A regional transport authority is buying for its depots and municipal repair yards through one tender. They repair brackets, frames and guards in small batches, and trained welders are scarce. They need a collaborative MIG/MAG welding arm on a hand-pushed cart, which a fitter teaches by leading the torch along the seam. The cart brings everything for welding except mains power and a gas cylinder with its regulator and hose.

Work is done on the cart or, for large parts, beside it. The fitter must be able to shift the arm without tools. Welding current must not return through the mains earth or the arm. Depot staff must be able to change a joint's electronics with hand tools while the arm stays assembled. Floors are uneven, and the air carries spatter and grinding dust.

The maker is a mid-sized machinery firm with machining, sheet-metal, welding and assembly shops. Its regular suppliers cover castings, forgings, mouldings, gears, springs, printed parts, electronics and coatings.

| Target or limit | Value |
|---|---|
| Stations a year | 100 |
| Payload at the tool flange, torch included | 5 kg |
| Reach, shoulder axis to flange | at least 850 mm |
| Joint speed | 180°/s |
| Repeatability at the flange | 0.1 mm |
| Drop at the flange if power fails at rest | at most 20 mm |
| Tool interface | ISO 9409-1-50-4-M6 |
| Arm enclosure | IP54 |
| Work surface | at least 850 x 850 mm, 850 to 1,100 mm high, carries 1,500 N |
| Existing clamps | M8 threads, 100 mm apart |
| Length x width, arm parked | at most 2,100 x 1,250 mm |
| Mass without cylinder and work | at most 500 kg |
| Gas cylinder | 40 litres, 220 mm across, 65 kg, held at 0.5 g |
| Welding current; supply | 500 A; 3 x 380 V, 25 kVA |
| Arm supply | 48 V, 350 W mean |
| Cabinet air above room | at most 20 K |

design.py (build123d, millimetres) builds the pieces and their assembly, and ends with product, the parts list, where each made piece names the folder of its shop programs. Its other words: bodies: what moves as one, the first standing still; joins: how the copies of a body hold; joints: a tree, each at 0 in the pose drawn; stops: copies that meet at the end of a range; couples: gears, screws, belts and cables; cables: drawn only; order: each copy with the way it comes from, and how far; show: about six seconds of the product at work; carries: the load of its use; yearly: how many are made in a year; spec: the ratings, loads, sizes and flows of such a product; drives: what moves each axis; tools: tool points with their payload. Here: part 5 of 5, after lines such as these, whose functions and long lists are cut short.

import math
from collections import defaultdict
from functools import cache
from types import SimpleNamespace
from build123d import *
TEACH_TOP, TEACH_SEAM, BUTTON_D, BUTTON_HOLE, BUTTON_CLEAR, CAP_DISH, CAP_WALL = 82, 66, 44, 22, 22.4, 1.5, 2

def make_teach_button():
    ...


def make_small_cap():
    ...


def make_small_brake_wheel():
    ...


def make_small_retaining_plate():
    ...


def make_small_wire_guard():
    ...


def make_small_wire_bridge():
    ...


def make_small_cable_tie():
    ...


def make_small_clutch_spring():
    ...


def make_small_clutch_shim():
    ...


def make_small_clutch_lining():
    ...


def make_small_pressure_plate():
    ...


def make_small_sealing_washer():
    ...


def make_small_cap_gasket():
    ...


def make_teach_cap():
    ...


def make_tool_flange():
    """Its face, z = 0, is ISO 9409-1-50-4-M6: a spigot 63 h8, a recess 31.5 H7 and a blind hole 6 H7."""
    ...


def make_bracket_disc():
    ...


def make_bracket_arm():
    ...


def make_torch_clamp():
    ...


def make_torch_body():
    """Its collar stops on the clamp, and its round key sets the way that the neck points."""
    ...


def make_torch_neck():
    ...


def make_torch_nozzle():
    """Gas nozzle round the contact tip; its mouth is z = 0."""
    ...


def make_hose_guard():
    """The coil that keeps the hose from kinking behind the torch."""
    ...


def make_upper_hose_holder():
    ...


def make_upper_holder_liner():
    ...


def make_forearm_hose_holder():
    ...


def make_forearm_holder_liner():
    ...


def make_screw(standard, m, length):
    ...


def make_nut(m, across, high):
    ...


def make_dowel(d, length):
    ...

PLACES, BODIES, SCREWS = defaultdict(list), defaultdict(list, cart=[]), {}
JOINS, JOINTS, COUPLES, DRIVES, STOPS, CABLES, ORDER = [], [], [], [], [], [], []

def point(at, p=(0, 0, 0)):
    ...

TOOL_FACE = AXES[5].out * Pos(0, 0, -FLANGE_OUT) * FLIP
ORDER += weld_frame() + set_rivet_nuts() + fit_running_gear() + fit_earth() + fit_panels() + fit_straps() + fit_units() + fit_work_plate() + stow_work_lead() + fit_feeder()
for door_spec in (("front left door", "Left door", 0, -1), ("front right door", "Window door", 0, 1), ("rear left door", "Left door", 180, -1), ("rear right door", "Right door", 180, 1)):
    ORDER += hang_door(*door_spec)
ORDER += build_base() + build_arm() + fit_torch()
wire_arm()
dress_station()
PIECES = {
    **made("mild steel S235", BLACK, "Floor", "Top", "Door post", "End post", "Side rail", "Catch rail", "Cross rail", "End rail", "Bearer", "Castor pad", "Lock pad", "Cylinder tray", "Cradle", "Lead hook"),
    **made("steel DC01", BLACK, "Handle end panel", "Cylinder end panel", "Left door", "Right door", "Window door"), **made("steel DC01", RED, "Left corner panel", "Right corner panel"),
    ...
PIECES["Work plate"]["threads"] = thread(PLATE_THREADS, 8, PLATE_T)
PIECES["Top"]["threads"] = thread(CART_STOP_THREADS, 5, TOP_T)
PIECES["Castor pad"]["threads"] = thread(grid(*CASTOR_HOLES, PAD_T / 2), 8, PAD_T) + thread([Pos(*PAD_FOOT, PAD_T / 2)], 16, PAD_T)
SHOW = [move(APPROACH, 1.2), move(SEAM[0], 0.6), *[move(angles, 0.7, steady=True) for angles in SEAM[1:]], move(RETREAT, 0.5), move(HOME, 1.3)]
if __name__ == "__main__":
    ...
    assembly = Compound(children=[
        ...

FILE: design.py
        *[at * make_small_clutch_shim() for at in PLACES["Small clutch shim"]],  # Small clutch shim
        *[at * make_small_clutch_spring() for at in PLACES["Small clutch spring"]],  # Small clutch spring
        *[at * make_small_pressure_plate() for at in PLACES["Small pressure plate"]],  # Small pressure plate
        *[at * make_small_clutch_lining() for at in PLACES["Small clutch lining"]],  # Small clutch lining
        *[at * make_small_brake_wheel() for at in PLACES["Small brake wheel"]],  # Small brake wheel
        *[at * make_small_retaining_plate() for at in PLACES["Small retaining plate"]],  # Small retaining plate
        *[at * make_small_wire_guard() for at in PLACES["Small wire guard"]],  # Small wire guard
        *[at * make_small_wire_bridge() for at in PLACES["Small wire bridge"]],  # Small wire bridge
        *[at * make_small_cable_tie() for at in PLACES["Small cable tie"]],  # Small cable tie
        *[at * make_small_cap_gasket() for at in PLACES["Small cap gasket"]],  # Small cap gasket
        *[at * make_small_cap() for at in PLACES["Small cap"]],  # Small cap
        *[at * make_small_sealing_washer() for at in PLACES["Small sealing washer"]],  # Small sealing washer
        *[at * make_teach_cap() for at in PLACES["Teach cap"]],  # Teach cap
        *[at * make_teach_button() for at in PLACES["Teach button"]],  # Teach button
        *[at * make_nut(BUTTON_HOLE, 25, 3) for at in PLACES["Teach button nut"]],  # Teach button nut
        *[at * make_tool_flange() for at in PLACES["Tool flange"]],  # Tool flange
        *[at * make_dowel(6, 16) for at in PLACES["Dowel"]],  # Dowel
        *[at * make_bracket_disc() for at in PLACES["Bracket disc"]],  # Bracket disc
        *[at * make_bracket_arm() for at in PLACES["Bracket arm"]],  # Bracket arm
        *[at * make_torch_clamp() for at in PLACES["Torch clamp"]],  # Torch clamp
        *[at * make_torch_body() for at in PLACES["Torch body"]],  # Torch body
        *[at * make_hose_guard() for at in PLACES["Hose guard"]],  # Hose guard
        *[at * make_torch_neck() for at in PLACES["Torch neck"]],  # Torch neck
        *[at * make_torch_nozzle() for at in PLACES["Torch nozzle"]],  # Torch nozzle
        *[at * make_upper_hose_holder() for at in PLACES["Upper hose holder"]],  # Upper hose holder
        *[at * make_upper_holder_liner() for at in PLACES["Upper holder liner"]],  # Upper holder liner
        *[at * make_forearm_hose_holder() for at in PLACES["Forearm hose holder"]],  # Forearm hose holder
        *[at * make_forearm_holder_liner() for at in PLACES["Forearm holder liner"]],  # Forearm holder liner
        *[at * make_screw("ISO7380", 5, 16) for at in PLACES["Button screw M5x16"]],  # Button screw M5x16
        *[at * make_screw("ISO4762", 6, 10) for at in PLACES["Socket screw M6x10"]],  # Socket screw M6x10
        *[at * make_screw("ISO4762", 6, 12) for at in PLACES["Socket screw M6x12"]],  # Socket screw M6x12
        *[at * make_screw("ISO4762", 8, 30) for at in PLACES["Socket screw M8x30"]],  # Socket screw M8x30
        *[at * make_screw("ISO4762", 6, 35) for at in PLACES["Socket screw M6x35"]],  # Socket screw M6x35
        *[at * make_screw("ISO4762", 8, 35) for at in PLACES["Socket screw M8x35"]],  # Socket screw M8x35
        *[at * make_screw("ISO4762", 8, 20) for at in PLACES["Socket screw M8x20"]],  # Socket screw M8x20
        *[at * make_screw("ISO4762", 8, 12) for at in PLACES["Socket screw M8x12"]],  # Socket screw M8x12
        *[at * make_screw("ISO4762", 4, 16) for at in PLACES["Socket screw M4x16"]],  # Socket screw M4x16
        *[at * make_screw("ISO7380", 6, 12) for at in PLACES["Button screw M6x12"]],  # Button screw M6x12
        *[at * make_screw("ISO10642", 5, 16) for at in PLACES["Countersunk screw M5x16"]],  # Countersunk screw M5x16
        *[at * make_screw("ISO10642", 5, 20) for at in PLACES["Countersunk screw M5x20"]],  # Countersunk screw M5x20
        *[at * make_screw("ISO7380", 6, 20) for at in PLACES["Button screw M6x20"]],  # Button screw M6x20
        *[at * make_screw("ISO4762", 3, 30) for at in PLACES["Socket screw M3x30"]],  # Socket screw M3x30
        *[at * make_screw("ISO4762", 2.5, 6) for at in PLACES["Socket screw M2.5x6"]],  # Socket screw M2.5x6
        *[at * make_screw("ISO4762", 2.5, 8) for at in PLACES["Socket screw M2.5x8"]],  # Socket screw M2.5x8
        *[at * make_screw("ISO4762", 4, 12) for at in PLACES["Socket screw M4x12"]],  # Socket screw M4x12
        *[at * make_screw("ISO7380", 3, 6) for at in PLACES["Button screw M3x6"]],  # Button screw M3x6
        *[at * make_screw("ISO7380", 3, 8) for at in PLACES["Button screw M3x8"]],  # Button screw M3x8
        *[at * make_screw("ISO4762", 2.5, 5) for at in PLACES["Socket screw M2.5x5"]],  # Socket screw M2.5x5
        *[at * make_screw("ISO4762", 3, 16) for at in PLACES["Socket screw M3x16"]],  # Socket screw M3x16
        *[at * make_screw("ISO10642", 4, 14) for at in PLACES["Countersunk screw M4x14"]],  # Countersunk screw M4x14
        *[at * make_screw("ISO10642", 4, 12) for at in PLACES["Countersunk screw M4x12"]],  # Countersunk screw M4x12
        *[at * make_screw("ISO4762", 3, 20) for at in PLACES["Socket screw M3x20"]],  # Socket screw M3x20
        *[at * make_screw("ISO4762", 3, 12) for at in PLACES["Socket screw M3x12"]],  # Socket screw M3x12
        *[at * make_screw("ISO4762", 3, 10) for at in PLACES["Socket screw M3x10"]],  # Socket screw M3x10
        *[at * make_screw("ISO4762", 2.5, 16) for at in PLACES["Socket screw M2.5x16"]],  # Socket screw M2.5x16
        *[at * make_screw("ISO10642", 3, 10) for at in PLACES["Countersunk screw M3x10"]],  # Countersunk screw M3x10
        *[at * make_screw("ISO10642", 6, 25) for at in PLACES["Countersunk screw M6x25"]],  # Countersunk screw M6x25
        *[at * make_screw("ISO4762", 5, 30) for at in PLACES["Socket screw M5x30"]],  # Socket screw M5x30
        *[at * make_screw("ISO4762", 5, 20) for at in PLACES["Socket screw M5x20"]],  # Socket screw M5x20
    ])

# Supply: 3 x 380 V, 36 A from the inlet through the box's C40 breaker to the power source, which feeds the cooler and, through the bundle, the feeder's 24 V motor and gas valve.
# Supply: 230 V, 6.7 A through the box's C10 breaker to the controller and, by a cord of its own, the cabinet's fan.
#   The controller's 48 V rail and the CAN pair go by the arm cable to the foot's socket, and on from board to board by keyed plugs. It plans all moves within 25 A, where its fuse trips.
#   After a mains failure its 600 J buffer keeps the rail, the control supply, its own logic and the safety relay up for half a second, while the motors lower the arm onto the dropped pins.
#   Up to J3 the rail runs in two pairs of 1.5 mm2 on two 15 A plugs; the wrist, 10 A rated, has one pair and a 15 A fuse on each board.
#   The boards hold 1200 uF and a clamp diode each. Braking energy goes into the controller's chopper, 1.2 kW at 52 V, which lies on the arm's side of the safety relay.
# Control supply: 48 V, 0.5 A from the controller's supply, ahead of the rail's contacts, through a 1 A fuse and two safety contacts of its own. It goes by the arm cable and the orange lead
#   from bus plug to bus plug, and returns by the rail's 0 V. It alone feeds the boards' converters, so no motor that turns can keep a brake open or a gate driven.
# Earth: from the box's bar through their cords to power source and controller, by the arm cable's screen to the arm, and by a wire of its own to the stud in the frame's floor.
# On each board: 48 V to the bridge and by three leads to the motor (large 14 A, 20 A peak, 41 V of back-EMF at 180 deg/s; small 5.5 A, 9 A peak, 28 V); the reducers pass 80%.
#   Three shunts with amplifiers about mid-rail give the phase currents both ways, to 0.02 A. 12 V, 0.5 A from a converter on the control supply to the gate drivers and, through a transistor and two leads,
#   to the brake solenoid; 3.3 V, 0.2 A from a second converter to the controller chip, the amplifiers, the read head under the board and, by five leads, the absolute encoder.
#   The read head gives the rotor's phase at power-up, before the brake opens.
# CAN: 1 Mbit/s from a crystal on each board, with 120 ohm in the controller and on the last board. The teach button is on that board's spare plug, whose link puts the resistor in.
#   Its three leads are the contact, 0 V, and 3.3 V, 20 mA through a transistor and a resistor to its light ring.
# The base's magnets, the hand unit's back and the encoder rings are permanent magnets, and have no leads.
# The emergency stops on the hand unit and on the cart's top are wired in series. Either ends the arc and has the drives brake the arm and lower it onto the dropped pins; then the safety relay opens the rail and the control supply.
#   Whatever the boards' chips do, the bridges go off and the pins drop. If the arm still moves, or the power fails first, the brake wheels slip.
# Welding current: power source, bundle, feeder, torch hose, torch; back through the work plate and its 95 mm2 lead or, from work beside the cart, through the clamp and the work lead.
#   It touches earth nowhere on the cart: sheet and bushes part the plate from the frame, and pad, bushes and ceramic pins part it from the arm.
# Gas: from the user's cylinder and regulator to the feeder's rear coupling, through its valve and the hose to the nozzle. Water: cooler, feeder, hose, torch and back.
product = {
    "name": "Collaborative welding arm on a cart", "yearly": 100, "pieces": PIECES, "bodies": dict(BODIES), "joins": JOINS, "joints": JOINTS, "stops": STOPS, "couples": COUPLES, "drives": DRIVES,
    "cables": CABLES, "order": ORDER, "show": SHOW,
    "tools": [{"on": "Tool flange-1", "at": point(TOOL_FACE), "payload_kg": 5}],  # torch and bracket count toward it
    "carries": [{"on": ["Work plate-1"], "newtons": 1500}, {"on": ["Cylinder tray-1"], "newtons": 650}],
    "spec": {"grams": 400000,
             "volts": 48, "watts": 350,  # the arm's rail and mean power; the station takes 3 x 380 V and 25 kVA
             "loads": [{"on": "Cradle-2", "newtons": 300, "way": [-1, 0, 0]}, {"on": "Cradle-1", "newtons": 150, "way": [-1, 0, 0]}],  # the straps' pull on a 65 kg cylinder at 0.5 g
             "mates": [["Tool flange-1", "PCD 50"], ["Foot-1", "PCD 132"]]}}
